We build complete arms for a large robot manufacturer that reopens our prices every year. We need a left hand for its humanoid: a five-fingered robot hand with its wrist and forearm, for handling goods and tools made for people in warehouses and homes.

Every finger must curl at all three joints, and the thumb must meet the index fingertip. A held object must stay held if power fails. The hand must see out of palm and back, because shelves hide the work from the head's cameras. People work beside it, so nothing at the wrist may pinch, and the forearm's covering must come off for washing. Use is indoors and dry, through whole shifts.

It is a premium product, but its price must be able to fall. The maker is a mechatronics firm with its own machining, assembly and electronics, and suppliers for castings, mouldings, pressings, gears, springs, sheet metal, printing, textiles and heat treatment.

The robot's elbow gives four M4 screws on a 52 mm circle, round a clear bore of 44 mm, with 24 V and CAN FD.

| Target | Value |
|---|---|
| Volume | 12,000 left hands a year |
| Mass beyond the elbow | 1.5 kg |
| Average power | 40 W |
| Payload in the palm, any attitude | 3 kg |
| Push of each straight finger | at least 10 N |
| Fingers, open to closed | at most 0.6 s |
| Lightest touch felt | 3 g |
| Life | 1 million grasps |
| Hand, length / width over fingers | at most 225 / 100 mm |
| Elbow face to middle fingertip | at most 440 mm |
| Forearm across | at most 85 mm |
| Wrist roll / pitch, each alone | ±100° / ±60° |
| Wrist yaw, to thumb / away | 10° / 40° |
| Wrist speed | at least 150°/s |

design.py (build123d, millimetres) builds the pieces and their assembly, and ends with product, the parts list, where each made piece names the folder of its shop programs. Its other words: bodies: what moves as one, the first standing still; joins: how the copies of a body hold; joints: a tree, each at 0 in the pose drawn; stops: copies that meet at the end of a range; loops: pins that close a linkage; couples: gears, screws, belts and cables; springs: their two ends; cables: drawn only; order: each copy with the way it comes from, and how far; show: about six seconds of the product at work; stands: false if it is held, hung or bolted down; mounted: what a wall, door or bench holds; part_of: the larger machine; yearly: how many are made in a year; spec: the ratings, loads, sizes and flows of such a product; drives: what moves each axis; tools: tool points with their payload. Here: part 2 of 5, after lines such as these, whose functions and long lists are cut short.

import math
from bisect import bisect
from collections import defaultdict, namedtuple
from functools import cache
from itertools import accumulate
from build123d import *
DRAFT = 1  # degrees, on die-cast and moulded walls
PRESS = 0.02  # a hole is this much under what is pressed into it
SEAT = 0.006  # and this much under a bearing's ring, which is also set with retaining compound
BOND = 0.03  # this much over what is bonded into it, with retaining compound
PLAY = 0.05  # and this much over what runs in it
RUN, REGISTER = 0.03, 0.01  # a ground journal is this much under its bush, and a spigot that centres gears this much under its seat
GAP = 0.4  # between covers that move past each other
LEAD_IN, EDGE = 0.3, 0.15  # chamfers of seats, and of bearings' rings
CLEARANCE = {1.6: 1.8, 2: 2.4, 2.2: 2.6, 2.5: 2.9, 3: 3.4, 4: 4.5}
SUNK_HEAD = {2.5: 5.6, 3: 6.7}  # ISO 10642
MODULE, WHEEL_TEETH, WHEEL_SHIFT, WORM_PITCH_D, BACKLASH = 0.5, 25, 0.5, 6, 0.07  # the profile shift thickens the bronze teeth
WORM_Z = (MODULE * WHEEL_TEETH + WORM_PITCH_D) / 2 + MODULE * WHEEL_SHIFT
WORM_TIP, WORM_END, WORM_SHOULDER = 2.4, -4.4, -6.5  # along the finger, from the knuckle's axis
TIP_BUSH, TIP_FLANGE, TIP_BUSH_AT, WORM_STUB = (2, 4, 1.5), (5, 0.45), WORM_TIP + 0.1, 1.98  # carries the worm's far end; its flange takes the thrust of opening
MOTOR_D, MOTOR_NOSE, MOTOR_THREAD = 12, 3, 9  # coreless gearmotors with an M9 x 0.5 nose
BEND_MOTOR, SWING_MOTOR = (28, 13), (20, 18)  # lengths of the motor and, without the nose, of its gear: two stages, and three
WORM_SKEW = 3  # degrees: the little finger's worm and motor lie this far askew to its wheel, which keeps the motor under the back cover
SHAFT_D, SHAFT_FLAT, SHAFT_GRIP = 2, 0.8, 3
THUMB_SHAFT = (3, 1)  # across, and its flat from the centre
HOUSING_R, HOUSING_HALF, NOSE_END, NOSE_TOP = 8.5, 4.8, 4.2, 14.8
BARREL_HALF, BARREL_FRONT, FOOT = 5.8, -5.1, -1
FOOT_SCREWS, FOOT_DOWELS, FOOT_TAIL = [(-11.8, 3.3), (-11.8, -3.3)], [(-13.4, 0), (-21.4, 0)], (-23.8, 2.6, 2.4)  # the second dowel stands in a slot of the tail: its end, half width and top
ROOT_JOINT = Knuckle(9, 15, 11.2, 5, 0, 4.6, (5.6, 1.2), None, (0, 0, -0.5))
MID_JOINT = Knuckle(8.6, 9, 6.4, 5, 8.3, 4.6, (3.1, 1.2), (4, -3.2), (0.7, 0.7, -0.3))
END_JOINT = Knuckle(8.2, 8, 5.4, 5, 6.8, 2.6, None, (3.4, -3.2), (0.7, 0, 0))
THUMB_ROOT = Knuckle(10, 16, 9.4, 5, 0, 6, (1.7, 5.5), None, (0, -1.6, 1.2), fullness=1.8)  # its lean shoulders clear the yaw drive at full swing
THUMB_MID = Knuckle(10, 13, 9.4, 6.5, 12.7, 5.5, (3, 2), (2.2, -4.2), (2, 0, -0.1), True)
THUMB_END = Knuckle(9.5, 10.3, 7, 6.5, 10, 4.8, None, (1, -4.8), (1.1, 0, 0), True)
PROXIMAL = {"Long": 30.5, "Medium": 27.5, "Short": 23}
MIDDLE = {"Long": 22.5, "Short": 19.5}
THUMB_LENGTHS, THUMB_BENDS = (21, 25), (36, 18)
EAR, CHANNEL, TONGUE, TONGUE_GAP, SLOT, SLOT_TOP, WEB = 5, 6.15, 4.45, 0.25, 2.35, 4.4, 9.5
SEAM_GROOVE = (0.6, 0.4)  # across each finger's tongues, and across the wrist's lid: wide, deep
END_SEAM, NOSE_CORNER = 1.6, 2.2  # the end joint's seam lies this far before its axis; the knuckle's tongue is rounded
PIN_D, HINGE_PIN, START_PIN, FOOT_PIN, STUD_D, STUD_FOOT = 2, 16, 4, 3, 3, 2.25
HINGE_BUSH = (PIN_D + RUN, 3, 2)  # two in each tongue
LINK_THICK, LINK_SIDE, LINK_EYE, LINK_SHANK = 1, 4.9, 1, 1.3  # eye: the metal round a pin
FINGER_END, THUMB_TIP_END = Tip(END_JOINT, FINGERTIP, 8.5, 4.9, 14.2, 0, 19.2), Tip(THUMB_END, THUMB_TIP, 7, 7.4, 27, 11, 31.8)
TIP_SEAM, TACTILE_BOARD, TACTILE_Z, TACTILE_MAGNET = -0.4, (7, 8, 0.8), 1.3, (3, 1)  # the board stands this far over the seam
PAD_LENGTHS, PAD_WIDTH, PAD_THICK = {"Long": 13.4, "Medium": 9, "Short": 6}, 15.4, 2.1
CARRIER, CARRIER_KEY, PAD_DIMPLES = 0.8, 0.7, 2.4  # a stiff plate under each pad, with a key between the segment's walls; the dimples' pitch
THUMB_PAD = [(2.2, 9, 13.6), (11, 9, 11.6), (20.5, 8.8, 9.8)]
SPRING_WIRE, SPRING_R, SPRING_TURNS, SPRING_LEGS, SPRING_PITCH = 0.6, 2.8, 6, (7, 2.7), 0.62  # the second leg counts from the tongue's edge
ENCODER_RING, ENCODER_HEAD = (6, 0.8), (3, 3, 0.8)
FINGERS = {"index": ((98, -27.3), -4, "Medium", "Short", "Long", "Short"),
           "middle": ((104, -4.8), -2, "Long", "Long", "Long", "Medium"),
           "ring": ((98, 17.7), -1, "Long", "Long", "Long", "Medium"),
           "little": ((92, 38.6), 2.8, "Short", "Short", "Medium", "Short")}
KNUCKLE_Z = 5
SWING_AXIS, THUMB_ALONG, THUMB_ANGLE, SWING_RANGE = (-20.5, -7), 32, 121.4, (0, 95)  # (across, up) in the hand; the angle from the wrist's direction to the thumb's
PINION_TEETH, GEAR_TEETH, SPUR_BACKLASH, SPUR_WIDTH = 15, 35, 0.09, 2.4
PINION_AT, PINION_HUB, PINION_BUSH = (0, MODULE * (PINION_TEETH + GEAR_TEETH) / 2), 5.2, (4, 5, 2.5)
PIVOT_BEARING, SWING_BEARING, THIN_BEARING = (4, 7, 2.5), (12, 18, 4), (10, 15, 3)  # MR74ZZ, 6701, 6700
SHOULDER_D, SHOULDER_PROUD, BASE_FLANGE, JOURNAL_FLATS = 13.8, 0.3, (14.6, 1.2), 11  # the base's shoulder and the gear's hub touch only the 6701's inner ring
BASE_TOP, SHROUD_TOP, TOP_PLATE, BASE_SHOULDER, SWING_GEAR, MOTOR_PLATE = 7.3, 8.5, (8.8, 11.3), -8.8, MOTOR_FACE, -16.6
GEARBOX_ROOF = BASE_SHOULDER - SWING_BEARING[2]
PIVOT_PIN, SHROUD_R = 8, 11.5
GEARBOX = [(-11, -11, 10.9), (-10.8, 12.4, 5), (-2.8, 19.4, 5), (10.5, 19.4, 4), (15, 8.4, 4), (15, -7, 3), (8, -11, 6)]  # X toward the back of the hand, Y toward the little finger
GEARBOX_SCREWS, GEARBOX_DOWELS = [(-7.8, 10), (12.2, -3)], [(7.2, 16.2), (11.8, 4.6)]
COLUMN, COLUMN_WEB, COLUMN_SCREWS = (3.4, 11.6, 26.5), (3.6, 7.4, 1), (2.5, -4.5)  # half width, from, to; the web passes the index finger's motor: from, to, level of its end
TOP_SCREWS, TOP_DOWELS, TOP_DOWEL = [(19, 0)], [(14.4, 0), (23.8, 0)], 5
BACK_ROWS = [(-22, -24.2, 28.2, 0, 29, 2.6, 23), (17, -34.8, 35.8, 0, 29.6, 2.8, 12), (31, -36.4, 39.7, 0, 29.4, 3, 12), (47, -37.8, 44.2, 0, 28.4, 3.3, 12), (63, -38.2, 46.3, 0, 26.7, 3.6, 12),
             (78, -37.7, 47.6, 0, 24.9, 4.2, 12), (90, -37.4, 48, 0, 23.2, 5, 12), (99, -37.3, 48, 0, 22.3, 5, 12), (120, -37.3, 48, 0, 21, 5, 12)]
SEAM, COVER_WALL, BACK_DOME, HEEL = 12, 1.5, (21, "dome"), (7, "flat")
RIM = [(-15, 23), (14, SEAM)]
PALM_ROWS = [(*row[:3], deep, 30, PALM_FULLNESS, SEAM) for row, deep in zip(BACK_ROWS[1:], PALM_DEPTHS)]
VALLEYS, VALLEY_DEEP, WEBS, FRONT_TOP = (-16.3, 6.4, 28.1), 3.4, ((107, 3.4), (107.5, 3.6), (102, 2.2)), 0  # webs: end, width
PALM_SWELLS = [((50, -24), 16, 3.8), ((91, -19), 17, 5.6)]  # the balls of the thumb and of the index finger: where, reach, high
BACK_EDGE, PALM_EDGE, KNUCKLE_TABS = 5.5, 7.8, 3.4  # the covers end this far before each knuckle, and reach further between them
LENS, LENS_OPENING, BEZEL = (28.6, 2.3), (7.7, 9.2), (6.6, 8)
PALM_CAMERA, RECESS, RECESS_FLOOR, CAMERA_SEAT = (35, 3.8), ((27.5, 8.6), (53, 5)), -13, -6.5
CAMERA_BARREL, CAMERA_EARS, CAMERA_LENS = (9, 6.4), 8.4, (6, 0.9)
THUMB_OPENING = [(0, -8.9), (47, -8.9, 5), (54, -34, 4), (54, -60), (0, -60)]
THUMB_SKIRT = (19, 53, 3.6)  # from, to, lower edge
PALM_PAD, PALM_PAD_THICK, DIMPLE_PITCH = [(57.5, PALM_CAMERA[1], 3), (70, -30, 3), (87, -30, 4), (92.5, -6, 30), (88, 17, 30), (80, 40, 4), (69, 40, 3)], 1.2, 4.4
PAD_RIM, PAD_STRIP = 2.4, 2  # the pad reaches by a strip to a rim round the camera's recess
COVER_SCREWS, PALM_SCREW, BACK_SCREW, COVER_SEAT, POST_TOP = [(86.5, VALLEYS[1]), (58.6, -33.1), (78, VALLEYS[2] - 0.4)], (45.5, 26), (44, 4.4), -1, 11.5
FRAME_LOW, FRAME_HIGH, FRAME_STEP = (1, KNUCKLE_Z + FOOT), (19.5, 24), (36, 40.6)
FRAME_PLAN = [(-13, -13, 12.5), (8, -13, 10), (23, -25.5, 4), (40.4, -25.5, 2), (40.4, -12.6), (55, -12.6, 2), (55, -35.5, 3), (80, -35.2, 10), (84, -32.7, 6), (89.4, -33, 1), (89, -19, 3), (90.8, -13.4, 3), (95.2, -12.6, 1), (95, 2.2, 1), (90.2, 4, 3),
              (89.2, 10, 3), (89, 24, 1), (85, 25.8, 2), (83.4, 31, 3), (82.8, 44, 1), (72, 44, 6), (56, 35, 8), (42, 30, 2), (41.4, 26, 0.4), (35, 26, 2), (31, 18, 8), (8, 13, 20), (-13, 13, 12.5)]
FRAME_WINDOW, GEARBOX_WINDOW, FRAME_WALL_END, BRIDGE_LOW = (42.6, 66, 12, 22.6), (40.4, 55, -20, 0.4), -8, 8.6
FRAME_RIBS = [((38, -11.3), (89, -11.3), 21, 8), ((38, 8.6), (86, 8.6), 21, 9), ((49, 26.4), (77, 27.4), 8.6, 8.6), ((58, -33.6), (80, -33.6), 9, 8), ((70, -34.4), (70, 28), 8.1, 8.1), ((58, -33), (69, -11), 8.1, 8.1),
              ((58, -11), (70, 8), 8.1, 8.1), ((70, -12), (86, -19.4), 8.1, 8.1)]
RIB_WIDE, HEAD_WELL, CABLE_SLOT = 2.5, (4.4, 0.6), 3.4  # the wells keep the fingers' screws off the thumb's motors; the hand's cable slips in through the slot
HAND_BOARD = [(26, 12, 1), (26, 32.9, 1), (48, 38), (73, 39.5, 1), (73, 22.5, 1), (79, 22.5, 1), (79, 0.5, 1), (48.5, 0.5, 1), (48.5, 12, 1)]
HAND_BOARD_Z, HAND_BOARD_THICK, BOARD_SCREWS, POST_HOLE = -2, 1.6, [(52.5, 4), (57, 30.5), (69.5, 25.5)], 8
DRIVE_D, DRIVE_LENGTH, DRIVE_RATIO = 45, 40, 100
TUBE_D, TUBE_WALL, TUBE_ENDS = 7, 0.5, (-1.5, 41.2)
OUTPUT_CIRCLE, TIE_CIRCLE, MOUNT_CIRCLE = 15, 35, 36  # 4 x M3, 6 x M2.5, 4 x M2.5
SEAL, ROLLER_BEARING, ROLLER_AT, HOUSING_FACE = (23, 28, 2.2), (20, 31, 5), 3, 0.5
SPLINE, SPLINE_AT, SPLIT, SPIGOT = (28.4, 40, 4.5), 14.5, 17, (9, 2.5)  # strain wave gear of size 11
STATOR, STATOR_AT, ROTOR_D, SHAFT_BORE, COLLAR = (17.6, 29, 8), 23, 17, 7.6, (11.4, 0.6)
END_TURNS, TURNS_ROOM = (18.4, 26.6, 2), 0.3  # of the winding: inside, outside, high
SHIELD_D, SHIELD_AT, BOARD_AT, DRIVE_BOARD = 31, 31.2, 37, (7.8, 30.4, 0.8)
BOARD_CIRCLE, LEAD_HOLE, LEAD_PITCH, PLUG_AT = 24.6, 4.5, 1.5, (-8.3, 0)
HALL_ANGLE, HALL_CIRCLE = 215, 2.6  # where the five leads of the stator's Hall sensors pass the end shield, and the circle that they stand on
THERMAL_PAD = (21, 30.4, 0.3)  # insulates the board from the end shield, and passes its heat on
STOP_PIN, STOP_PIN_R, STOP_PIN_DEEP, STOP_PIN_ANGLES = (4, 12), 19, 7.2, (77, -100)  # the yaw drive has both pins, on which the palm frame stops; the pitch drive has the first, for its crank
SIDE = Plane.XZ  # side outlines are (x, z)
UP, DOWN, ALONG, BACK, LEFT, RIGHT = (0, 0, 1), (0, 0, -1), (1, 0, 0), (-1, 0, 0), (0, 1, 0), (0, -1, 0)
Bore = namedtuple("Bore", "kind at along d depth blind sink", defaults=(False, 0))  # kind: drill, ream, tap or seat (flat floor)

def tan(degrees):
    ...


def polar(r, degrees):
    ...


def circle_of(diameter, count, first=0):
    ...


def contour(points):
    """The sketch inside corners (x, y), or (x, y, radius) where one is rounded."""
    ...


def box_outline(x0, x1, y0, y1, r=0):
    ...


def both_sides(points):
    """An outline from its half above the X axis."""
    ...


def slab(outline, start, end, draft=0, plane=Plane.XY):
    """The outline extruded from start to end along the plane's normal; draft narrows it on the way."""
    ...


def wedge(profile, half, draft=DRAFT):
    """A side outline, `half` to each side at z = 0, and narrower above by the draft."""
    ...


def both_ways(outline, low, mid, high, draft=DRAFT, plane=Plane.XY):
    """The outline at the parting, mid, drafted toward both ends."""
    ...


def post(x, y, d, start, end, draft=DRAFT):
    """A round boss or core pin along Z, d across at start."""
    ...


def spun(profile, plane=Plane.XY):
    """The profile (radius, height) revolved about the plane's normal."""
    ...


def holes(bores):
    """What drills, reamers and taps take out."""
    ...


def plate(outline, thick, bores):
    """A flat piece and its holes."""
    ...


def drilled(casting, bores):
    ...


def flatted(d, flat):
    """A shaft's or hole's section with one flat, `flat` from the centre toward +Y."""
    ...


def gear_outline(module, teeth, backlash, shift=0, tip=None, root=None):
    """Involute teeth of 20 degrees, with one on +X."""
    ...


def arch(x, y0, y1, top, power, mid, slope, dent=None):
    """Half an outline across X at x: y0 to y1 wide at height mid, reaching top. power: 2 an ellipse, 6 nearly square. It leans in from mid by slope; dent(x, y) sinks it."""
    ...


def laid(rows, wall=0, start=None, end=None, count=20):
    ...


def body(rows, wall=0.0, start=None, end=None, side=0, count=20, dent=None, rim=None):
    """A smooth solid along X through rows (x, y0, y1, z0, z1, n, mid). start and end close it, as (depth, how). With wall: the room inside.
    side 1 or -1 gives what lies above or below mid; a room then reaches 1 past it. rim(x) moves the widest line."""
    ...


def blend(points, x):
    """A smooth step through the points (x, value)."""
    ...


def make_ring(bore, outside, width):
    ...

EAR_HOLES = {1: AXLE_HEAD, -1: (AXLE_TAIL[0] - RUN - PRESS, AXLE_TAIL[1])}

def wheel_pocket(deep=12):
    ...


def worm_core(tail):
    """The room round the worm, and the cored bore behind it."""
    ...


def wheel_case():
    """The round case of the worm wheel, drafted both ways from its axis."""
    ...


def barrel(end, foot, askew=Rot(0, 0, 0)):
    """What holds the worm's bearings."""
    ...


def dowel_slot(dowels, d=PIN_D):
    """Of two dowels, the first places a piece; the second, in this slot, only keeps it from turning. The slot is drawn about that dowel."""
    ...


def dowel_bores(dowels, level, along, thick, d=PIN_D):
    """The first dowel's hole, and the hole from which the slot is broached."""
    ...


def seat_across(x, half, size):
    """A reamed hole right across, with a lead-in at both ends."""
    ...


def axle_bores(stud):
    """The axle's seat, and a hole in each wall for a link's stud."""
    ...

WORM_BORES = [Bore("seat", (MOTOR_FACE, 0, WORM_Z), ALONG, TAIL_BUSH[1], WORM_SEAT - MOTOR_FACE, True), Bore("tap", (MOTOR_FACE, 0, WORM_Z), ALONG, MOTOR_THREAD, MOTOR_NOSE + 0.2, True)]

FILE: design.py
@cache
def make_gearmotor(lengths=BEND_MOTOR, shaft=SHAFT_D):
    with BuildPart() as part:
        r, nose, long, gear = MOTOR_D / 2, MOTOR_THREAD / 2, sum(lengths), lengths[1]
        revolve(SIDE * contour([(0, -long), (r - 0.5, -long), (r, 0.5 - long), (r, -gear - 0.2), (r - 0.2, -gear), (r, 0.2 - gear), (r, 0), (nose, 0), (nose, MOTOR_NOSE - 0.3), (nose - 0.3, MOTOR_NOSE),
                                (3.2, MOTOR_NOSE), (3.2, MOTOR_NOSE - 0.5), (shaft / 2 + 0.02, MOTOR_NOSE - 0.5), (shaft / 2 + 0.02, -2), (3, -2), (3, -4.1), (0, -4.1)]), Axis.Z)
    return part.part


@cache
def make_gearmotor_shaft(grip=SHAFT_GRIP, d=SHAFT_D, flat=SHAFT_FLAT):
    with BuildPart() as part:
        revolve(SIDE * contour([(0, -4.05), (2.95, -4.05), (2.95, -2.05), (d / 2, -2.05), (d / 2, MOTOR_NOSE + grip), (0, MOTOR_NOSE + grip)]), Axis.Z)
        add(slab(box_outline(-d, d, flat, d), MOTOR_NOSE - 0.3, MOTOR_NOSE + grip), mode=Mode.SUBTRACT)
    return part.part


@cache
def make_encoder_head():
    with BuildPart() as part:
        Box(*ENCODER_HEAD, align=(Align.CENTER, Align.CENTER, Align.MIN))
    return part.part


# ---------------------------------------------------------------- segments of the digits
def butt(joint):
    """How far before a joint the side walls end."""
    return 0.62 * joint.high if joint.domed else EAR + GAP


def root_rooms(joint, deep):
    """The notch for the tongue of the segment before, and the room in which that turns."""
    half, back = TONGUE_GAP + (TONGUE + 2 * joint.tongue * tan(DRAFT) if joint.tongue else HOUSING_HALF), -joint.high - 3  # the tongue widens upward by its draft, as the notch narrows
    wide, corner = half + deep * tan(DRAFT), NOSE_CORNER + 0.9 if joint is ROOT_JOINT else 2 if joint.tongue else 1
    rooms = [slab(both_sides([(back, wide), (joint.notch + 0.6, wide, corner)]), -deep, joint.high + 2, DRAFT)]
    if joint.tongue:
        r = joint.tongue + 0.3
        rooms.append(wedge([(0, -deep), (0, r), (r - r * tan(DRAFT), r, r - 0.3), (r + deep * tan(DRAFT), -deep)], half - 0.02))
    return rooms


def channel_root(joint, deep):
    """The channel's side outline behind the axis: between domed ears it is open at the top."""
    back, c = -joint.high - 3, joint.ceiling
    return [(back, -deep), (back, c), (0, c)] if not joint.domed else [(back, -deep), (back, joint.high + 2), (-2, joint.high + 2), (-1.5, c)]


def pin_sweep(joint, start, length, deep):
    """The room under a tongue in which the next segment's link pin swings."""
    front, hub = joint.ends[1] + PIN_D / 2 + 0.4, math.hypot(*joint.ends) - PIN_D / 2 - 0.3
    room = slab([(start - 0.3, -deep), (start, -1), (length, -1), (length, front), (length + joint.tongue + 1, front), (length + joint.tongue + 1, -deep)], -LINK_SIDE, LINK_SIDE, plane=SIDE)
    return (room - post(length, 0, 2 * hub, -CHANNEL, CHANNEL, 0).moved(SIDE.location)).solid()


def tongue_seam(joint, x):
    """A groove across the back."""
    wide, deep = SEAM_GROOVE
    floor = Wire([line := arch(x, deep - joint.half, joint.half - deep, joint.high + joint.crown[0] - deep, joint.fullness, 0, tan(1.5 * DRAFT)), Edge.make_line(line @ 1, line @ 0)])
    return Solid.extrude((Plane.YZ.offset(x) * contour(box_outline(-LINK_SIDE, LINK_SIDE, SLOT_TOP, 15)) - Face(floor)).face(), (wide, 0, 0))


@cache
def segment_rooms(root, end, length, deep=14):
    """What the core forms from the palm side: channel, notch, slot, and the shoulders beside the tongue."""
    wall, far = length - butt(end), length + end.tongue + 3
    web = max(wall - (WEB - EAR), root.tongue + 1, root.notch + 4.5)
    cheek = max(wall + 0.6, web + 2)
    channel = wedge([*channel_root(root, deep), (root.notch + 1, root.ceiling), (web, min(root.ceiling, end.ceiling), 1), (cheek, 1.4, 1), (cheek + 1, -deep)], CHANNEL)
    slot = wedge([(web - 1, -deep), (web - 1, SLOT_TOP), (far, SLOT_TOP), (far, -deep)], SLOT)
    shoulder = slab([(wall - 0.42 * deep, -deep), (wall - 0.1, -1), (wall + 0.1, end.high + 4), (far, end.high + 4), (far, -deep)], -15, 15, plane=SIDE)
    if end.domed:
        rings = [(y, f * end.high + 0.3) for y, f in ((3, 0.99), (6, 0.91), (8, 0.78), (end.half + 1, 0.55))]
        hoods = [[(SIDE.offset(side * y) * contour([(length - r - 1.2, -deep), (length - r + 0.2, r, r - 0.4), (length + 1, r), (length + 1, -deep)])).outer_wire() for y, r in rings] for side in (1, -1)]
        shoulder = shoulder.fuse(*(Solid.make_loft(wires, ruled=True) for wires in hoods))
    beside = shoulder - wedge(box_outline(-5, far + 1, -deep - 1, 30), TONGUE, -DRAFT)
    return [channel, slot, *root_rooms(root, deep), *beside.solids(), pin_sweep(end, cheek - 1, length, deep)]


def ear_outline(joint, floor):
    """The side outline of the ears: they butt on the segment before, and are round below the axis."""
    if joint.domed:
        return [(-joint.high - 1, 25), (-joint.high - 1, -1), (-4, -floor, 4)]
    return [(-EAR + 25 * tan(DRAFT), 25), (-EAR, 0), (-EAR, -floor, EAR)]


@cache
def segment_casting(root, end, length):
    r, floor, wall = end.tongue, root.floor, length - butt(end)
    row = lambda x, j, more=0: (x, -j.half, j.half, -j.high if j.domed else -10, j.high + more, (j.fullness, 3), 0)
    rows = [row(-root.high if root.domed else -EAR - 1, root, root.crown[1]), row(3, root, root.crown[2]), row(wall, end, end.crown[0]), row(length + r + 1, end, -0.4)]
    rise = end.high + end.crown[0] + 0.15 + 0.6 * end.domed
    slope = math.asin(r / math.hypot(length - wall, rise)) - math.atan2(rise, length - wall)
    corner = (length + r, r / math.cos(slope) + r * math.tan(slope), r)
    outline = [*ear_outline(root, floor), (length + math.sqrt(r * r - floor * floor), -floor), (length + r, -r * math.tan(math.asin(floor / r) / 2), r), corner, (wall, rise), (wall - 3, 25)]
    with BuildPart() as part:
        add(body(rows, start=(root.high, "dome") if root.domed else None, count=16 if root.domed else 10))
        add(slab(outline, -15, 15, plane=SIDE), mode=Mode.INTERSECT)
        for room in segment_rooms(root, end, length):
            add(room, mode=Mode.SUBTRACT)
        if end is MID_JOINT:
            add(tongue_seam(end, wall + 0.05), mode=Mode.SUBTRACT)
        if end is END_JOINT:
            (wide, deep), x = SEAM_GROOVE, length - END_SEAM
            level = rise + (x - wall) * math.tan(slope)
            add(slab([(x - wide / 3, level - deep), (x + wide / 3, level - deep), (x + wide, level + 1), (x - wide, level + 1)], -LINK_SIDE, LINK_SIDE, plane=SIDE), mode=Mode.SUBTRACT)
    return part.part


def ear_bores(joint):
    """The hinge pin and the link's pin are each pressed into both ears. The axle's holes are broached after drilling."""
    if not joint.ends:
        return [Bore("drill", (0, side * joint.half, 0), (0, -side, 0), 2 * flat, joint.half - TONGUE, sink=(size + 0.6) * (side > 0)) for side, (size, flat) in EAR_HOLES.items()]
    return [Bore("ream", (x, joint.half, z), RIGHT, PIN_D - PRESS, 2 * joint.half + 1, sink=PIN_D + 0.6) for x, z in ((0, 0), joint.ends)]


def segment_bores(root, end, length):
    bores = [*ear_bores(root), *seat_across(length, TONGUE, HINGE_BUSH[1])]
    return bores + ([Bore("ream", (length + end.starts[0], -TONGUE, end.starts[1]), LEFT, PIN_D - PRESS, 3.4, sink=PIN_D + 0.3)] if end.starts else [])


AXLE_PLANE = Plane((0, 0, 0), x_dir=UP, z_dir=LEFT)  # the axle's flat faces the fingertip


@cache
def segment(root, end, length):
    with BuildPart() as part:
        add(segment_casting(root, end, length))
        add(holes(segment_bores(root, end, length)), mode=Mode.SUBTRACT)
        if not root.ends:
            add([slab(flatted(*hole), 0, side * (root.half + 1), plane=AXLE_PLANE) for side, hole in EAR_HOLES.items()], mode=Mode.SUBTRACT)
    return part.part


def make_long_proximal_segment():
    return segment(ROOT_JOINT, MID_JOINT, PROXIMAL["Long"])


def make_medium_proximal_segment():
    return segment(ROOT_JOINT, MID_JOINT, PROXIMAL["Medium"])


def make_short_proximal_segment():
    return segment(ROOT_JOINT, MID_JOINT, PROXIMAL["Short"])


def make_long_middle_segment():
    return segment(MID_JOINT, END_JOINT, MIDDLE["Long"])


def make_short_middle_segment():
    return segment(MID_JOINT, END_JOINT, MIDDLE["Short"])


def make_thumb_proximal_segment():
    return segment(THUMB_ROOT, THUMB_MID, THUMB_LENGTHS[0])


def make_thumb_middle_segment():
    return segment(THUMB_MID, THUMB_END, THUMB_LENGTHS[1])


@cache
def tip_skin(tip):
    rows = [(x, -half, half, -pad, back, (tip.joint.fullness, 3.4 if x < 10 else 2.6), 0) for x, half, back, pad in tip.rows]
    return body(rows, start=(tip.joint.high, "dome") if tip.joint.domed else None, end=(tip.dome, "dome"), count=24)


def seam_level(tip, x):
    return TIP_SEAM + (x - tip.joint.tongue - 3.4) * tan(tip.tilt)


def tip_seam(tip):
    """The line between the metal back and the silicone, seen from the side."""
    r, nose = tip.joint.tongue, seam_level(tip, tip.nose)
    return [(r + 2, -tip.joint.floor), (r + 3.4, TIP_SEAM), (tip.nose, nose), (tip.nose + 7, nose + 14)]


def sensor_frame(tip):
    """On the seam, under the middle of the tactile board."""
    return Pos(tip.board, 0, seam_level(tip, tip.board)) * Rot(0, -tip.tilt, 0)


@cache
def tip_rooms(tip, deep=14):
    j, (long, wide, thick) = tip.joint, TACTILE_BOARD
    front, ledge = j.tongue + 0.8, [tuple((sensor_frame(tip) * Pos(x, 0, TACTILE_Z + thick)).position)[::2] for x in (-1.5, long / 2 + 0.5 * tan(tip.tilt) + 0.2)]
    channel = wedge([*channel_root(j, deep), (front, j.ceiling, 1), (front + 0.4, -deep)], CHANNEL)
    pocket = wedge([(front - 2, -deep), (front - 2, j.ceiling - 0.4), (tip.board - 3.8, j.ceiling - 0.4, 1), *ledge, (ledge[1][0] + 0.3, -deep)], wide / 2 + 0.25)
    return [channel, pocket, *root_rooms(j, deep)]


@cache
def tip_casting(tip):
    with BuildPart() as part:
        add(tip_skin(tip))
        add(slab([*ear_outline(tip.joint, tip.joint.floor), *tip_seam(tip), (tip.nose + 7, 25)], -15, 15, plane=SIDE), mode=Mode.INTERSECT)
        for room in tip_rooms(tip):
            add(room, mode=Mode.SUBTRACT)
    return part.part


@cache
def tip_segment(tip):
    with BuildPart() as part:
        add(tip_casting(tip))
        add(holes(ear_bores(tip.joint)), mode=Mode.SUBTRACT)
    return part.part


def make_finger_end_segment():
    return tip_segment(FINGER_END)


def make_thumb_end_segment():
    return tip_segment(THUMB_TIP_END)


def soft_tip_outline(tip):
    floor = tip.joint.floor
    return [(tip.pad + 7, -15), (tip.pad, -floor - 0.5), (tip.pad, -floor), *tip_seam(tip), (tip.nose + 7, -15)]


@cache
def soft_tip(tip):
    d, thick = TACTILE_MAGNET
    with BuildPart() as part:
        add(tip_skin(tip))
        add(slab(soft_tip_outline(tip), -15, 15, plane=SIDE), mode=Mode.INTERSECT)
        add(sensor_frame(tip) * post(0, 0, d - 0.2, 0.4, -1 - thick, 0), mode=Mode.SUBTRACT)
    return part.part


def make_soft_fingertip():
    return soft_tip(FINGER_END)


def make_soft_thumb_tip():
    return soft_tip(THUMB_TIP_END)


@cache
def make_tactile_board():
    with BuildPart() as part:
        with BuildSketch():
            Rectangle(*TACTILE_BOARD[:2])
        extrude(amount=TACTILE_BOARD[2])
    return part.part


def pad_form(length):
    """A pad with its carrier, under the floor of a segment."""
    a, b = length / 2, PAD_WIDTH / 2
    side = slab([(a, 0), (-a, 0), (-a, -0.4), (1.9 - a, -PAD_THICK, 2), (a - 1.9, -PAD_THICK, 2), (a, -0.4)], -b - 1, b + 1, plane=SIDE)
    return side & slab([(b, 0), (-b, 0), (1 - b, -PAD_THICK - 0.1, 2), (b - 1, -PAD_THICK - 0.1, 2)], -a - 1, a + 1, plane=Plane.YZ)


@cache
def pad_carrier(length):
    with BuildPart() as part:
        add(pad_form(length))
        split(bisect_by=Plane.XY.offset(-CARRIER))
        with BuildSketch():
            RectangleRounded(length / 2, 2 * CHANNEL, 0.5)
        extrude(amount=CARRIER_KEY)
    return part.part


def make_long_pad_carrier():
    return pad_carrier(PAD_LENGTHS["Long"])


def make_medium_pad_carrier():
    return pad_carrier(PAD_LENGTHS["Medium"])


def make_short_pad_carrier():
    return pad_carrier(PAD_LENGTHS["Short"])


@cache
def grip_pad(length):
    with BuildPart() as part:
        add(pad_form(length))
        split(bisect_by=Plane.XY.offset(-CARRIER), keep=Keep.BOTTOM)
        with Locations((0, 0, -PAD_THICK - 0.5)), GridLocations(PAD_DIMPLES, PAD_DIMPLES, max(int((length - 3.6) / PAD_DIMPLES), 1), 5):
            Sphere(0.8, rotation=(90, 0, 0), mode=Mode.SUBTRACT)
    return part.part


def make_long_grip_pad():
    return grip_pad(PAD_LENGTHS["Long"])


def make_medium_grip_pad():
    return grip_pad(PAD_LENGTHS["Medium"])


def make_short_grip_pad():
    return grip_pad(PAD_LENGTHS["Short"])


@cache
def make_thumb_pad():
    rows = [(x, -half, half, -deep + THUMB_MID.floor, 5, 3, 0) for x, half, deep in THUMB_PAD]
    with BuildPart() as part:
        add(body(rows, start=(2.5, "y"), end=(2.5, "y"), side=-1, count=16))
    return part.part


def bent(point, degrees):
    """A point of a segment, seen from the segment before."""
    x, z = polar(math.hypot(*point), math.degrees(math.atan2(point[1], point[0])) - degrees)
    return x, z


def link_span(start, end, length, bends=(0, 0)):
    """Both pins of a link, in the segment that it runs through."""
    x, z = bent(end.ends, bends[1])
    return bent(start.starts, -bends[0]), (length + x, z)


def link_outline(span, bows, eyes):
    """A flat link with an eye at each end, bowed round the two hinge pins."""
    length, s = math.dist(*span), LINK_SHANK
    slope = lambda bow, e: math.atan2(bow - s, e + 0.6) + math.asin(e / math.hypot(e + 0.6, bow - s))
    half = lambda bow, e: [(e + 0.6, bow - s, 1.2), (e * math.tan(slope(bow, e) / 2), -e, e), (-e, -e, e), (-e, e, e), (2 * e + 0.4, max(bow + s, e), 4)]
    near, far = (half(bow, eye / 2 + LINK_EYE) for bow, eye in zip(bows, eyes))
    return [*near, *((length - x, -y, r) for x, y, r in far)]


DRIVE_EYES, TIP_EYES = (STUD_D, PIN_D + RUN), (PIN_D + RUN, PIN_D + RUN)
LINKS = {**{f"{size} drive link": (link_span(ROOT_JOINT, MID_JOINT, length), (1, 0.7), DRIVE_EYES) for size, length in PROXIMAL.items()},
         **{f"{size} tip link": (link_span(MID_JOINT, END_JOINT, length), (1.9, 0.7), TIP_EYES) for size, length in MIDDLE.items()},
         "Thumb drive link": (link_span(THUMB_ROOT, THUMB_MID, THUMB_LENGTHS[0], (0, THUMB_BENDS[0])), (1, 0.7), DRIVE_EYES),
         "Thumb tip link": (link_span(THUMB_MID, THUMB_END, THUMB_LENGTHS[1], THUMB_BENDS), (1, 0.7), TIP_EYES)}


def link_bores(name):
    span, _, eyes = LINKS[name]
    return [Bore("ream", (x, 0, LINK_THICK), DOWN, eye, LINK_THICK + 1) for x, eye in zip((0, math.dist(*span)), eyes)]


@cache
def link(name):
    return plate(link_outline(*LINKS[name]), LINK_THICK, link_bores(name))


def make_long_drive_link():
    return link("Long drive link")


def make_medium_drive_link():
    return link("Medium drive link")


def make_short_drive_link():
    return link("Short drive link")


def make_long_tip_link():
    return link("Long tip link")


def make_short_tip_link():
    return link("Short tip link")


def make_thumb_drive_link():
    return link("Thumb drive link")


def make_thumb_tip_link():
    return link("Thumb tip link")


def spring_legs(tip, bend):
    """How far each leg rises, so that its end presses on the ceiling above it; and the angle that the wire is wound through."""
    rise = lambda leg, ceiling: math.degrees(math.asin((ceiling - SPRING_WIRE / 2) / math.hypot(leg, SPRING_R)) - math.atan2(SPRING_R, leg))
    first, second = rise(SPRING_LEGS[0], SLOT_TOP), rise(tip.joint.tongue + SPRING_LEGS[1], tip.joint.ceiling - 0.4) - bend
    return first, second, 360 * SPRING_TURNS - first - second


def spring_path(tip, bend):
    """The wire's start, the coil's start and end, and the wire's end; the coil winds about Z."""
    first, second, wound = spring_legs(tip, bend)
    half = SPRING_PITCH * wound / 720
    a, b = Vector(*polar(SPRING_R, first - 90), -half), Vector(*polar(SPRING_R, -second - 90), half)
    return a - Vector(*polar(SPRING_LEGS[0], first)), a, b, b + Vector(*polar(tip.joint.tongue + SPRING_LEGS[1], -second))


@cache
def return_spring(tip, bend):
    start, a, b, end = spring_path(tip, bend)
    with BuildPart() as part:
        add(Pos(0, 0, a.Z - SPRING_WIRE / 2) * make_ring(2 * SPRING_R - SPRING_WIRE - 0.02, 2 * SPRING_R + SPRING_WIRE + 0.02, b.Z - a.Z + SPRING_WIRE + 0.01))
        for root, tip_end in ((a, start), (b, end)):
            add(Solid.make_cylinder(SPRING_WIRE / 2 - 0.005, (tip_end - root).length, Plane(root, z_dir=tip_end - root)))
    return part.part


def make_finger_spring():
    return return_spring(FINGER_END, 0)


def make_thumb_spring():
    return return_spring(THUMB_TIP_END, THUMB_BENDS[1])


# ---------------------------------------------------------------- thumb base
ON_SWING_AXIS = Plane((0, 0, WORM_Z), x_dir=DOWN, z_dir=BACK)  # heights are the levels, negated


def journal_section(d, flats):
    """Round, with two flats."""
    return (Face(Wire.make_circle(d / 2)) & contour(box_outline(-d, d, -flats / 2, flats / 2))).face()


def base_flange(stock):
    """A round flange under the barrel, and the shoulder and journal that are machined on it."""
    (across, thick), face, journal = BASE_FLANGE, -BASE_SHOULDER - SHOULDER_PROUD, (SWING_BEARING[0] + SEAT) / 2
    steps = [(across / 2, face + 2 * stock), (journal + 1.4 * stock, face + 2 * stock)] if stock else [(across / 2, face), (SHOULDER_D / 2, face), (SHOULDER_D / 2, -BASE_SHOULDER), (journal, -BASE_SHOULDER)]
    return spun([(0, face - thick), (across / 2 + 0.1, face - thick), *steps, (journal + stock, -SWING_GEAR), (0, -SWING_GEAR)], ON_SWING_AXIS)


@cache
def thumb_base_casting(stock=0):
    top = WORM_Z + BARREL_HALF
    with BuildPart() as part:
        add(wheel_case())
        add(wedge([(BARREL_FRONT - 1, 0), (BASE_TOP + 0.12, 0), (BASE_TOP - 0.14, top), (BARREL_FRONT - 1, top)], HOUSING_HALF)
            & slab(both_sides([(-1, 6), (WORM_Z + 2, 6, 3), (NOSE_TOP - 0.3, 2.2, 3)]), -10, 10, plane=Plane((0, 0, 0), x_dir=UP, z_dir=ALONG)))
        add([barrel(BASE_SHOULDER + SHOULDER_PROUD, 0), base_flange(stock)])
        add([wheel_pocket(), worm_core(SWING_GEAR - 1)], mode=Mode.SUBTRACT)
    return part.part


PIVOT_BORE = Bore("ream", (BASE_TOP + 0.2, 0, WORM_Z), BACK, PIVOT_BEARING[0] - PRESS, BASE_TOP - WORM_TIP + 0.6)
THUMB_BUSH_SEAT = Bore("seat", (TIP_BUSH_AT, 0, WORM_Z), ALONG, TIP_BUSH[1], TIP_BUSH[2] + 0.2, True)  # the worm's bush has the same seat as in a finger, behind the pivot pin's tighter one
THUMB_AXLE_BORES = axle_bores(bent(THUMB_ROOT.starts, THUMB_ANGLE))

@cache
def make_thumb_base():
    with BuildPart() as part:
        add(thumb_base_casting())
        add(holes([*THUMB_AXLE_BORES, *WORM_BORES, PIVOT_BORE, THUMB_BUSH_SEAT]), mode=Mode.SUBTRACT)
        add([slab(box_outline(-9, 9, side * JOURNAL_FLATS / 2, side * 9), -GEARBOX_ROOF, -SWING_GEAR, plane=ON_SWING_AXIS) for side in (1, -1)], mode=Mode.SUBTRACT)
    return part.part


SHROUD_RIM = BASE_SHOULDER + 0.6


def shroud_cup(r, top, corner):
    return spun([(0, top), (r - (top - SHROUD_RIM) * tan(DRAFT), top, corner), (r, SHROUD_RIM), (0, SHROUD_RIM)])


def shroud_room():
    return shroud_cup(SHROUD_R - 1.1, BASE_TOP + PLAY, 2)


@cache
def make_thumb_shroud():
    """Z along the swing axis, Y away from the thumb."""
    with BuildPart() as part:
        add(shroud_cup(SHROUD_R, SHROUD_TOP, 3))
        add([shroud_room(), post(0, 0, PIVOT_BEARING[0] + 1.2, SHROUD_TOP + 1, 0)], mode=Mode.SUBTRACT)
        split(bisect_by=Plane((0, -3.2, 0), z_dir=(0, 1, -0.03)))
    return part.part


def gear_room(deep):
    """The two bores of the gearbox, open toward the motors."""
    rooms = [post(*p, MODULE * (teeth + 2) + 0.6 + 2 * (MOTOR_PLATE - deep) * tan(DRAFT), deep, GEARBOX_ROOF) for p, teeth in (((0, 0), GEAR_TEETH), (PINION_AT, PINION_TEETH))]
    return rooms[0].fuse(rooms[1], post(0, 0, SWING_BEARING[1] - 0.5, GEARBOX_ROOF - 1, BASE_SHOULDER + 1))


def index_room():
    """Beside the column's web, for the end of the index finger's motor."""
    return slab(box_outline(GEARBOX[4][0], 40, -20, COLUMN_WEB[0], 1.5), MOTOR_PLATE - 1, BASE_SHOULDER + 0.6, DRAFT)


@cache
def thumb_frame_casting(stock=0):
    (half, near, far), (_, web, web_end) = COLUMN, COLUMN_WEB
    with BuildPart() as part:
        add(slab(GEARBOX, MOTOR_PLATE, BASE_SHOULDER, DRAFT))
        add(slab(box_outline(near, far + 2, -half, half, 1), MOTOR_PLATE, TOP_PLATE[0], DRAFT))
        add(slab(box_outline(near, far + 2, 0, web, 1), MOTOR_PLATE, web_end, DRAFT))
        add(slab([(-30, -30), (far + 2 * stock, -30), (far + stock / 2, 15), (-30, 15)], -30, 30, plane=SIDE), mode=Mode.INTERSECT)
        add([gear_room(MOTOR_PLATE - 1), index_room()], mode=Mode.SUBTRACT)
    return part.part


THUMB_FRAME_BORES = [Bore("ream", (0, 0, BASE_SHOULDER), DOWN, SWING_BEARING[1] - SEAT, SWING_BEARING[2] + 1, sink=SWING_BEARING[1] + 0.4), Bore("ream", (*PINION_AT, GEARBOX_ROOF), UP, PINION_BUSH[1], SWING_BEARING[2] + 0.8, sink=PINION_BUSH[1] + 0.4),
                     *(Bore("tap", (*p, TOP_PLATE[0]), DOWN, 2, 4.2, True) for p in TOP_SCREWS), *(Bore("ream", (*p, TOP_PLATE[0]), DOWN, PIN_D - PRESS, 3.2, True, PIN_D + 0.4) for p in TOP_DOWELS),
                     *(Bore("tap", (*p, MOTOR_PLATE), UP, 2, 4, True) for p in GEARBOX_SCREWS), *(Bore("ream", (*p, MOTOR_PLATE), UP, PIN_D - PRESS, 3.2, True, PIN_D + 0.4) for p in GEARBOX_DOWELS),
                     *(Bore("tap", (COLUMN[2], 0, z), BACK, 2.5, 6.3, True) for z in COLUMN_SCREWS)]
MOTOR_PLATE_BORES = [Bore("tap", (*PINION_AT, MOTOR_NOSE), DOWN, MOTOR_THREAD, MOTOR_NOSE + 1.5), *(Bore("drill", (*p, MOTOR_NOSE), DOWN, CLEARANCE[2], MOTOR_NOSE + 1) for p in GEARBOX_SCREWS),
                     *dowel_bores(GEARBOX_DOWELS, MOTOR_NOSE, DOWN, MOTOR_NOSE)]
MOTOR_WINDOW = MOTOR_D + 0.8  # the flexion motor turns in it
PIVOT_PLATE = both_sides([(-5.6, 5.6, 5.6), (4, 5.6, 6), (COLUMN[2] - 0.3, 3.6, 2)])
PIVOT_PLATE_BORES = [Bore("ream", (0, 0, PIVOT_BEARING[2]), DOWN, PIVOT_BEARING[1] - SEAT, PIVOT_BEARING[2] + 1, sink=PIVOT_BEARING[1] + 0.4), *(Bore("drill", (*p, PIVOT_BEARING[2]), DOWN, CLEARANCE[2], PIVOT_BEARING[2] + 1) for p in TOP_SCREWS),
                     *dowel_bores(TOP_DOWELS, 0, UP, PIVOT_BEARING[2])]


@cache
def make_thumb_frame():
    return drilled(thumb_frame_casting(), THUMB_FRAME_BORES)


def dowelled_plate(outline, thick, bores, dowels, d=PIN_D):
    with BuildPart() as part:
        add(plate(outline, thick, bores))
        extrude(Pos(*dowels[1]) * dowel_slot(dowels, d), thick, dir=UP, mode=Mode.SUBTRACT)
    return part.part


@cache
def make_thumb_motor_plate():
    return dowelled_plate(GEARBOX, MOTOR_NOSE, [*MOTOR_PLATE_BORES, Bore("drill", (0, 0, MOTOR_NOSE), DOWN, MOTOR_WINDOW, MOTOR_NOSE + 1)], GEARBOX_DOWELS)


@cache
def make_thumb_pivot_plate():
    return dowelled_plate(PIVOT_PLATE, PIVOT_BEARING[2], PIVOT_PLATE_BORES, TOP_DOWELS)


def pinion_bore(stock=0):
    return flatted(THUMB_SHAFT[0] + BOND - 2 * stock, THUMB_SHAFT[1] + BOND / 2)


PINION_FOOT, SHAFT_END = MOTOR_PLATE + 0.2 - SWING_GEAR, SPUR_WIDTH - 0.2  # from the teeth's face toward the motor
PINION_STUB, PINION_END = PINION_BUSH[0] - RUN, GEARBOX_ROOF - SWING_GEAR + PINION_BUSH[2] + 0.2


def swing_pinion_profile():
    """A hub on the motor's shaft, and a hollow stub that runs in the gearbox's roof."""
    tip, hub, stub, bore = MODULE * (PINION_TEETH + 2) / 2, PINION_HUB / 2, PINION_STUB / 2, THUMB_SHAFT[1]
    return [(bore, PINION_FOOT), (hub - 0.2, PINION_FOOT), (hub, PINION_FOOT + 0.2), (hub, 0), (tip, 0), (tip, SPUR_WIDTH), (hub - 0.2, SPUR_WIDTH), (hub - 0.2, SPUR_WIDTH + 0.2), (stub, SPUR_WIDTH + 0.2),
            (stub, PINION_END - 0.2), (stub - 0.2, PINION_END), (bore, PINION_END)]


@cache
def make_swing_pinion():
    with BuildPart() as part:
        extrude(gear_outline(MODULE, PINION_TEETH, SPUR_BACKLASH), SPUR_WIDTH)
        revolve(SIDE * contour([p for p in swing_pinion_profile() if p[0] < 3]), Axis.Z)
        add([post(0, 0, 2 * THUMB_SHAFT[1], PINION_FOOT, PINION_END, 0), slab(pinion_bore(), PINION_FOOT, SHAFT_END + 0.1)], mode=Mode.SUBTRACT)
    return part.part


def swing_gear_bore(stock=0):
    return journal_section(SWING_BEARING[0] + BOND - 2 * stock, JOURNAL_FLATS + BOND - stock)


def swing_gear_profile(bore):
    tip, end = MODULE * (GEAR_TEETH + 2) / 2, GEARBOX_ROOF - SWING_GEAR
    return [(bore / 2, 0), (tip, 0), (tip, SPUR_WIDTH), (SHOULDER_D / 2, SPUR_WIDTH), (SHOULDER_D / 2, end), (bore / 2, end)]


@cache
def make_swing_gear():
    with BuildPart() as part:
        extrude(gear_outline(MODULE, GEAR_TEETH, SPUR_BACKLASH), SPUR_WIDTH)
        Cylinder(SHOULDER_D / 2, GEARBOX_ROOF - SWING_GEAR, align=(Align.CENTER, Align.CENTER, Align.MIN))
        extrude(swing_gear_bore(), GEARBOX_ROOF - SWING_GEAR, dir=UP, mode=Mode.SUBTRACT)
    return part.part


# ---------------------------------------------------------------- palm
def knuckle_edge(across, before):
    """Where a cover ends: `before` each knuckle, and in a smooth step between them."""
    points = [(y + side * 7, x - before) for (x, y), *_ in FINGERS.values() for side in (-1, 1)]
    return blend(points, across)


def valleys(x, y):
    """The hollows between the knuckles."""
    near = blend([(-17, 0), (3, 1)], x - knuckle_edge(y, BACK_EDGE))
    return near * VALLEY_DEEP * sum(math.exp(-((y - v) / 4.2) ** 2) for v in VALLEYS)


def palm_roll(x, y):
    """The palm rolls off toward the fingers, and swells over the thumb's gears and motors."""
    return blend([(-12, 0), (9, 8)], x - knuckle_edge(y, PALM_EDGE)) - sum(high * math.exp(-(math.dist((x, y), at) / reach) ** 2) for at, reach, high in PALM_SWELLS)


def rim_height(x):
    return blend(RIM, x)


@cache
def back_skin(wall=0):
    return body(BACK_ROWS, wall, start=BACK_DOME, side=1, count=36, dent=valleys, rim=rim_height)


@cache
def palm_skin(wall=0):
    return body(PALM_ROWS, wall, start=HEEL, side=-1, count=32, dent=palm_roll)


def front_outline(before, tabs=0, rear=-40):
    """A cover's plan: its edge runs square to each finger, and reaches further between them by tabs."""
    points = []
    for k, ((x, y), fan, *_) in enumerate(FINGERS.values()):
        corner = lambda along, across, r: (*tuple((Pos(x, y) * Rot(0, 0, fan) * Pos(along - before, across)).position)[:2], r)
        points += [corner(0, -25, 0) if k == 0 else corner(0, -7.6, 2), corner(0, 25, 0) if k == len(FINGERS) - 1 else corner(0, 7.6, 2)]
    for k in (3, 2, 1) if tabs else ():
        points.insert(2 * k, (max(points[2 * k - 1][0], points[2 * k][0]) + tabs, VALLEYS[k - 1], 1.5))
    return [(rear, points[0][1]), *points, (rear, points[-1][1])]


def lens_opening():
    (x, y), (long, wide) = LENS, LENS_OPENING
    rings = [(26, BEZEL[0] + 0.1, BEZEL[1] + 0.1), (28.4, BEZEL[0] + 0.2, BEZEL[1] + 0.2), (30, long + 0.4, wide + 0.4)]
    return Solid.make_loft([Wire([Edge.make_ellipse(b, a, Plane((x, y, z), x_dir=LEFT, z_dir=UP))]) for z, a, b in rings], ruled=True)


def thumb_skirt():
    """The wall that closes the thumb's opening from the back."""
    start, end, low = THUMB_SKIRT
    rim = [(x, y) for x, y, *_ in laid(BACK_ROWS, start=BACK_DOME, count=36) if start < x < end]
    face = lambda level, thin: Wire.make_polygon([*((x, y + 0.15 + thin, level) for x, y in rim), *((x, y + 1.47 - thin, level) for x, y in rim[::-1])])
    return Solid.make_loft([face(SEAM + 0.3, 0), face(low, (SEAM - low) * tan(DRAFT))], ruled=True)


def skin_height(solid, x, y, side):
    return max((p.Z for face in solid.faces() for p, _ in face.find_intersection_points(Axis((x, y, 0), UP))), key=lambda z: side * z)


@cache
def make_back_cover():
    with BuildPart() as part:
        add(back_skin() - back_skin(COVER_WALL))
        add(slab(front_outline(BACK_EDGE, KNUCKLE_TABS), SEAM - 1, 35, DRAFT), mode=Mode.INTERSECT)
        add(lens_opening(), mode=Mode.SUBTRACT)
        add(thumb_skirt())
        for x, y in (*COVER_SCREWS, BACK_SCREW):
            inside = skin_height(back_skin(COVER_WALL), x, y, 1)
            add(post(x, y, 4.8, 32, POST_TOP, DRAFT / 2) & back_skin(COVER_WALL / 2))
            add(post(x, y, 1.8, POST_TOP, inside + 0.2, DRAFT / 2), mode=Mode.SUBTRACT)
    return part.part


def recess_plan(grow):
    (near, wide), (far, narrow), y = *RECESS, PALM_CAMERA[1]
    return [(near - grow, y - wide - grow, 3 + grow), (far + grow, y - narrow - grow, 4 + grow), (far + grow, y + narrow + grow, 4 + grow), (near - grow, y + wide + grow, 3 + grow)]


def recess(grow):
    """The tapered hollow in which the palm camera looks out; its floor rises toward the fingers."""
    plan, far = recess_plan(grow), RECESS[1][0]
    floor = [(10, -30), (10, RECESS_FLOOR + grow), (PALM_CAMERA[0] + 6, RECESS_FLOOR + grow, 5), (far + 6, RECESS_FLOOR - 7 + grow), (far + 6, -30)]
    return (slab(plan, -20.5, RECESS_FLOOR + 3, 14) & slab(floor, -30, 30, plane=SIDE)).solid()


def palm_windows():
    """What the cavity forms: the camera's recess and hole, and the screws' wells."""
    wells = [well for p in (*COVER_SCREWS, PALM_SCREW) for well in (post(*p, 5.2, -22, COVER_SEAT - COVER_WALL), post(*p, CLEARANCE[2.2] + 0.1, COVER_SEAT - 3, COVER_SEAT + 0.5))]
    return [recess(0), post(*PALM_CAMERA, CAMERA_BARREL[0] + 0.4, RECESS_FLOOR - 1, RECESS_FLOOR + 2), *wells]


def palm_clearings():
    """The notch round the yaw drive, and the thumb's opening."""
    return [post(0, 0, DRIVE_D + 1.6, -24, 30, -DRAFT), slab(THUMB_OPENING, -24, SEAM + 1, 2 * DRAFT)]


def palm_room(wall):
    return (palm_skin(wall) & slab(front_outline(PALM_EDGE + wall - 0.4, rear=PALM_ROWS[0][0] + wall), 16, -24, DRAFT)).solid()


def finger_window():
    return slab(box_outline(80, 130, -34.6, 45), 14, FRONT_TOP, DRAFT)


@cache
def make_palm_cover():
    with BuildPart() as part:
        add(palm_skin() & both_ways(front_outline(PALM_EDGE), -24, FRONT_TOP, 16))
        add(slab(box_outline(PALM_ROWS[0][0], 140, -70, 70), 16, -24, DRAFT), mode=Mode.INTERSECT)
        add([palm_room(COVER_WALL), finger_window()], mode=Mode.SUBTRACT)
        add(palm_clearings(), mode=Mode.SUBTRACT)
        inside = [recess(1.3), *(post(*p, 7.6, -22, COVER_SEAT) for p in (*COVER_SCREWS, PALM_SCREW)), *(post(PALM_CAMERA[0] + side * CAMERA_EARS, PALM_CAMERA[1], 4.6, -22, CAMERA_SEAT) for side in (1, -1))]
        for feature in inside:
            add(feature & palm_skin(COVER_WALL / 2))
        for y, (end, width) in zip(VALLEYS, WEBS):
            start = knuckle_edge(y - 4, PALM_EDGE) / 2 + knuckle_edge(y + 4, PALM_EDGE) / 2 - 1.2
            web = both_ways([(start, y - width / 2), (end, y - width / 2, 0.4 * width), (end, y + width / 2, 0.4 * width), (start, y + width / 2)], -9, FRONT_TOP, 9)
            add(web & slab([(start - 1, -8), (end + 1, -5, 5), (end + 1, 8, 5), (start - 1, 8)], -60, 60, plane=SIDE))
        add(palm_windows(), mode=Mode.SUBTRACT)
        add([post(PALM_CAMERA[0] + side * CAMERA_EARS, PALM_CAMERA[1], 1.8, CAMERA_SEAT, CAMERA_SEAT - 6.1, DRAFT / 2) for side in (1, -1)], mode=Mode.SUBTRACT)
    return part.part


def palm_pad_plan():
    (x, y, _), far = PALM_PAD[0], RECESS[1][0]
    return (contour(PALM_PAD) + contour(box_outline(far, x + 3, y - PAD_STRIP / 2, y + PAD_STRIP / 2)) + contour(recess_plan(PAD_RIM)) - contour(recess_plan(0))).face()


@cache
def make_palm_pad():
    outer, field = palm_skin(-PALM_PAD_THICK), contour(PALM_PAD).offset(0)
    grid = [(63 + DIMPLE_PITCH * row, -26.4 + DIMPLE_PITCH * (column + row % 2 / 2)) for row in range(6) for column in range(15)]
    dimples = [(x, y) for x, y in grid if field.is_inside((x, y, 0)) and field.outer_wire().distance_to((x, y, 0)) > 3]
    with BuildPart() as part:
        add((outer & slab(palm_pad_plan(), -24, 0)) - palm_skin())
        add([Pos(x, y, skin_height(outer, x, y, -1) - 0.8) * Rot(90, 0, 0) * Solid.make_sphere(1.2) for x, y in dimples], mode=Mode.SUBTRACT)
    return part.part


@cache
def make_lens_bezel():
    high = 28.3 - FRAME_HIGH[1]
    with BuildPart() as part:
        with BuildSketch():
            Ellipse(BEZEL[1], BEZEL[0])
        with BuildSketch(Plane.XY.offset(high)):
            Ellipse(BEZEL[1] - 0.1, BEZEL[0] - 0.1)
        loft()
        with BuildSketch(Plane.XY.offset(1.6)):
            Circle(CAMERA_BARREL[0] / 2 + 0.1)
        with BuildSketch(Plane.XY.offset(high)):
            Ellipse(BEZEL[1] - 0.7, BEZEL[0] - 0.7)
        loft(mode=Mode.SUBTRACT)
        Cylinder(CAMERA_BARREL[0] / 2 + 0.11, 2 * high, mode=Mode.SUBTRACT)
    return part.part


@cache
def make_camera():
    (d, high), (glass, _) = CAMERA_BARREL, CAMERA_LENS
    with BuildPart() as part:
        with BuildSketch():
            SlotCenterToCenter(2 * CAMERA_EARS, 4.6)
            Rectangle(10.6, 10.6)
            with Locations((CAMERA_EARS, 0), (-CAMERA_EARS, 0)):
                Circle(1.2, mode=Mode.SUBTRACT)
        extrude(amount=-1)
        Box(10, 10, 3.4, align=(Align.CENTER, Align.CENTER, Align.MAX))
        revolve(SIDE * contour([(0, 0), (d / 2, 0), (d / 2, high - 0.2), (d / 2 - 0.2, high), (d / 2 - 0.5, high), (d / 2 - 0.6, high - 0.25), (glass / 2 + 0.4, high - 0.25),
                                (glass / 2 + 0.3, high - 0.5), (0, high - 0.5)]), Axis.Z)
    return part.part


@cache
def make_camera_lens():
    glass, rise = CAMERA_LENS
    with BuildPart() as part:
        revolve(SIDE * contour([(0, 0), (glass / 2, 0), (glass / 2, 0.2), (glass / 4, rise + 0.2, 5), (0, rise + 0.2)]), Axis.Z)
    return part.part


def finger_frame(name):
    (along, across), fan, *_ = FINGERS[name]
    return Pos(along, across, KNUCKLE_Z) * Rot(0, 0, fan)


def motor_frame(name):
    return finger_frame(name) * Rot(0, 0, WORM_SKEW * (name == "little"))


def foot_spots(name, points):
    return [tuple((motor_frame(name) * Pos(*p)).position)[:2] for p in points]


def frame_underside():
    return [(-30, FRAME_HIGH[0]), (FRAME_STEP[0], FRAME_HIGH[0], 1), (FRAME_STEP[0] + 1, FRAME_LOW[0], 2), (120, FRAME_LOW[0])]


def thumb_rooms():
    """The step's wall ends beside the thumb's column, and a rib bridges its gearbox."""
    (start, end), side = FRAME_STEP, FRAME_RIBS[0][0][1] - RIB_WIDE / 2
    bridge = slab(box_outline(start - 4, GEARBOX_WINDOW[1], -40, FRAME_WALL_END, 1), FRAME_LOW[0] - 1, BRIDGE_LOW, DRAFT)
    return [slab(box_outline(start - 4, end + 2, -40, side), FRAME_LOW[0] - 1, FRAME_HIGH[0], DRAFT), bridge, slab(box_outline(*GEARBOX_WINDOW, 2), FRAME_LOW[0] - 1, BRIDGE_LOW, DRAFT)]


def frame_rib(start, end, first, last):
    long, low = math.dist(start, end), FRAME_LOW[1] - 1
    return Pos(*start) * Rot(0, 0, math.degrees(math.atan2(end[1] - start[1], end[0] - start[0]))) * wedge([(-0.3, low), (0, first), (0.3 * long, first), (long, last), (long + 0.2, low)], RIB_WIDE / 2)


def head_wells():
    across, deep = HEAD_WELL
    return [post(*p, across, FRAME_LOW[0] - 1, FRAME_LOW[0] + deep, 3 * DRAFT) for name in FINGERS for p in foot_spots(name, FOOT_SCREWS)]


@cache
def palm_frame_casting():
    top = [(120, FRAME_LOW[1]), (FRAME_STEP[1], FRAME_LOW[1]), (FRAME_STEP[1] - 0.7, FRAME_HIGH[1], 1.5), (-30, FRAME_HIGH[1])]
    with BuildPart() as part:
        add(slab(FRAME_PLAN, FRAME_LOW[0], FRAME_HIGH[1] + 1, DRAFT))
        add(slab([*frame_underside(), *top], -60, 60, plane=SIDE), mode=Mode.INTERSECT)
        add([frame_rib(*rib) for rib in FRAME_RIBS])
        add([post(*p, 4.9, FRAME_LOW[0], POST_TOP) for p in COVER_SCREWS])
        add(slab(box_outline(FRAME_STEP[0] + 2, BACK_SCREW[0] + 2.45, BACK_SCREW[1] - 2.45, FRAME_RIBS[1][0][1] + 1, 2), FRAME_LOW[1] - 1, POST_TOP, DRAFT))
        add([*(post(*p, 4.9, FRAME_LOW[0], COVER_SEAT) for p in (*COVER_SCREWS, PALM_SCREW)), *(post(*p, 4.8, FRAME_LOW[0], HAND_BOARD_Z) for p in BOARD_SCREWS)])
        add([slab(box_outline(*FRAME_WINDOW, 3), FRAME_LOW[1], FRAME_LOW[0] - 0.1, 3 * DRAFT), slab(box_outline(-CABLE_SLOT / 2, CABLE_SLOT / 2, 0, 20), FRAME_HIGH[1], FRAME_HIGH[0] - 0.1, DRAFT)], mode=Mode.SUBTRACT)
        add([*thumb_rooms(), *head_wells()], mode=Mode.SUBTRACT)
    return part.part


def thumb_screws():
    return [(THUMB_ALONG - z, SWING_AXIS[0]) for z in COLUMN_SCREWS]


def palm_frame_bores():
    low, high = FRAME_LOW[1] - COVER_SEAT + 1, FRAME_HIGH[1] - FRAME_HIGH[0] + 1
    return [Bore("ream", (0, 0, FRAME_HIGH[1]), DOWN, TUBE_D + PLAY, high), *(Bore("drill", (*p, FRAME_HIGH[1]), DOWN, CLEARANCE[3], high, sink=SUNK_HEAD[3]) for p in output_screws()),
            Bore("drill", (*LENS, FRAME_HIGH[1]), DOWN, CAMERA_BARREL[0] + 0.2, high), *(Bore("tap", (LENS[0], LENS[1] + side * CAMERA_EARS, FRAME_HIGH[1]), DOWN, 2, high) for side in (1, -1)),
            *(Bore("drill", (*p, FRAME_HIGH[1]), DOWN, CLEARANCE[2.5], high, sink=SUNK_HEAD[2.5]) for p in thumb_screws()),
            *(Bore("drill", (*p, FRAME_LOW[1]), DOWN, CLEARANCE[2], low) for name in FINGERS for p in foot_spots(name, FOOT_SCREWS)),
            *(Bore("ream", (*p, FRAME_LOW[1]), DOWN, PIN_D - PRESS, low) for name in FINGERS for p in foot_spots(name, FOOT_DOWELS)),
            *(Bore("drill", (*p, POST_TOP), DOWN, CLEARANCE[2.2], POST_TOP - COVER_SEAT + 1) for p in (*COVER_SCREWS, BACK_SCREW)),
            *(Bore("tap", (*p, HAND_BOARD_Z), UP, 2, FRAME_LOW[1] - HAND_BOARD_Z + 1) for p in BOARD_SCREWS[:2]), Bore("tap", (*BOARD_SCREWS[2], HAND_BOARD_Z), UP, 2, 5.2, True),
            Bore("tap", (*PALM_SCREW, COVER_SEAT), UP, 2, low)]


@cache
def make_palm_frame():
    return drilled(palm_frame_casting(), palm_frame_bores())


def board_point(point):
    """The hand board lies with its parts toward the palm."""
    return point[0], -point[1], *point[2:]


def hand_board_holes():
    return [*((p, 2.2) for p in BOARD_SCREWS), (PALM_SCREW, POST_HOLE)]


@cache
def make_hand_board():
    return plate([board_point(p) for p in HAND_BOARD], HAND_BOARD_THICK, [Bore("drill", (*board_point(p), HAND_BOARD_THICK), DOWN, d, 3) for p, d in hand_board_holes()])


# ---------------------------------------------------------------- wrist drive
ROLLER_END, SPLINE_END = ROLLER_AT + ROLLER_BEARING[2], SPLINE_AT + SPLINE[2]
SHIELD_LIP, SHIELD_FACE = SHIELD_AT + THIN_BEARING[2], BOARD_AT - THERMAL_PAD[2]
ROTOR_END, WINDING_END = SHIELD_LIP + 0.5, STATOR_AT + STATOR[2] + END_TURNS[2]
TURNS_GROOVE = (END_TURNS[0] - 2 * TURNS_ROOM, END_TURNS[1] + 2 * TURNS_ROOM)


def output_screws(first=45):
    return circle_of(OUTPUT_CIRCLE, 4, first)


def tie_screws():
    return circle_of(TIE_CIRCLE, 6)


def mount_screws():
    return circle_of(MOUNT_CIRCLE, 4, 45)


def board_screws():
    return circle_of(BOARD_CIRCLE, 2, 90)


def lead_holes():
    return [polar(BOARD_CIRCLE / 2, angle) for angle in (0, HALL_ANGLE)]


def phase_leads():
    return [(BOARD_CIRCLE / 2, k * LEAD_PITCH) for k in (-1, 0, 1)]


def hall_leads():
    x, y = lead_holes()[1]
    return [(x + u, y + v) for u, v in circle_of(HALL_CIRCLE, 5, HALL_ANGLE + 180)]


def stop_pins():
    return [polar(STOP_PIN_R, angle) for angle in STOP_PIN_ANGLES]


def turns_groove(start, end):
    """The room for the winding's end turns."""
    return Pos(0, 0, start) * make_ring(*TURNS_GROOVE, end - start)


def sunk(points, level, along, d, depth):
    """Countersunk holes in a face at that level."""
    return [Bore("drill", (*p, level), along, CLEARANCE[d], depth, sink=SUNK_HEAD[d]) for p in points]


def output_hub_profile():
    bore, seal, seat, spigot, end, c = (TUBE_D - PRESS) / 2, SEAL[0] / 2, (ROLLER_BEARING[0] + SEAT) / 2, (SPIGOT[0] - REGISTER) / 2, ROLLER_END + SPIGOT[1], LEAD_IN
    return [(bore + c, 0), (seal - c, 0), (seal, c), (seal, ROLLER_AT), (seat, ROLLER_AT), (seat, ROLLER_END - c), (seat - c, ROLLER_END), (spigot, ROLLER_END), (spigot, end - c), (spigot - c, end), (bore, end), (bore, c)]
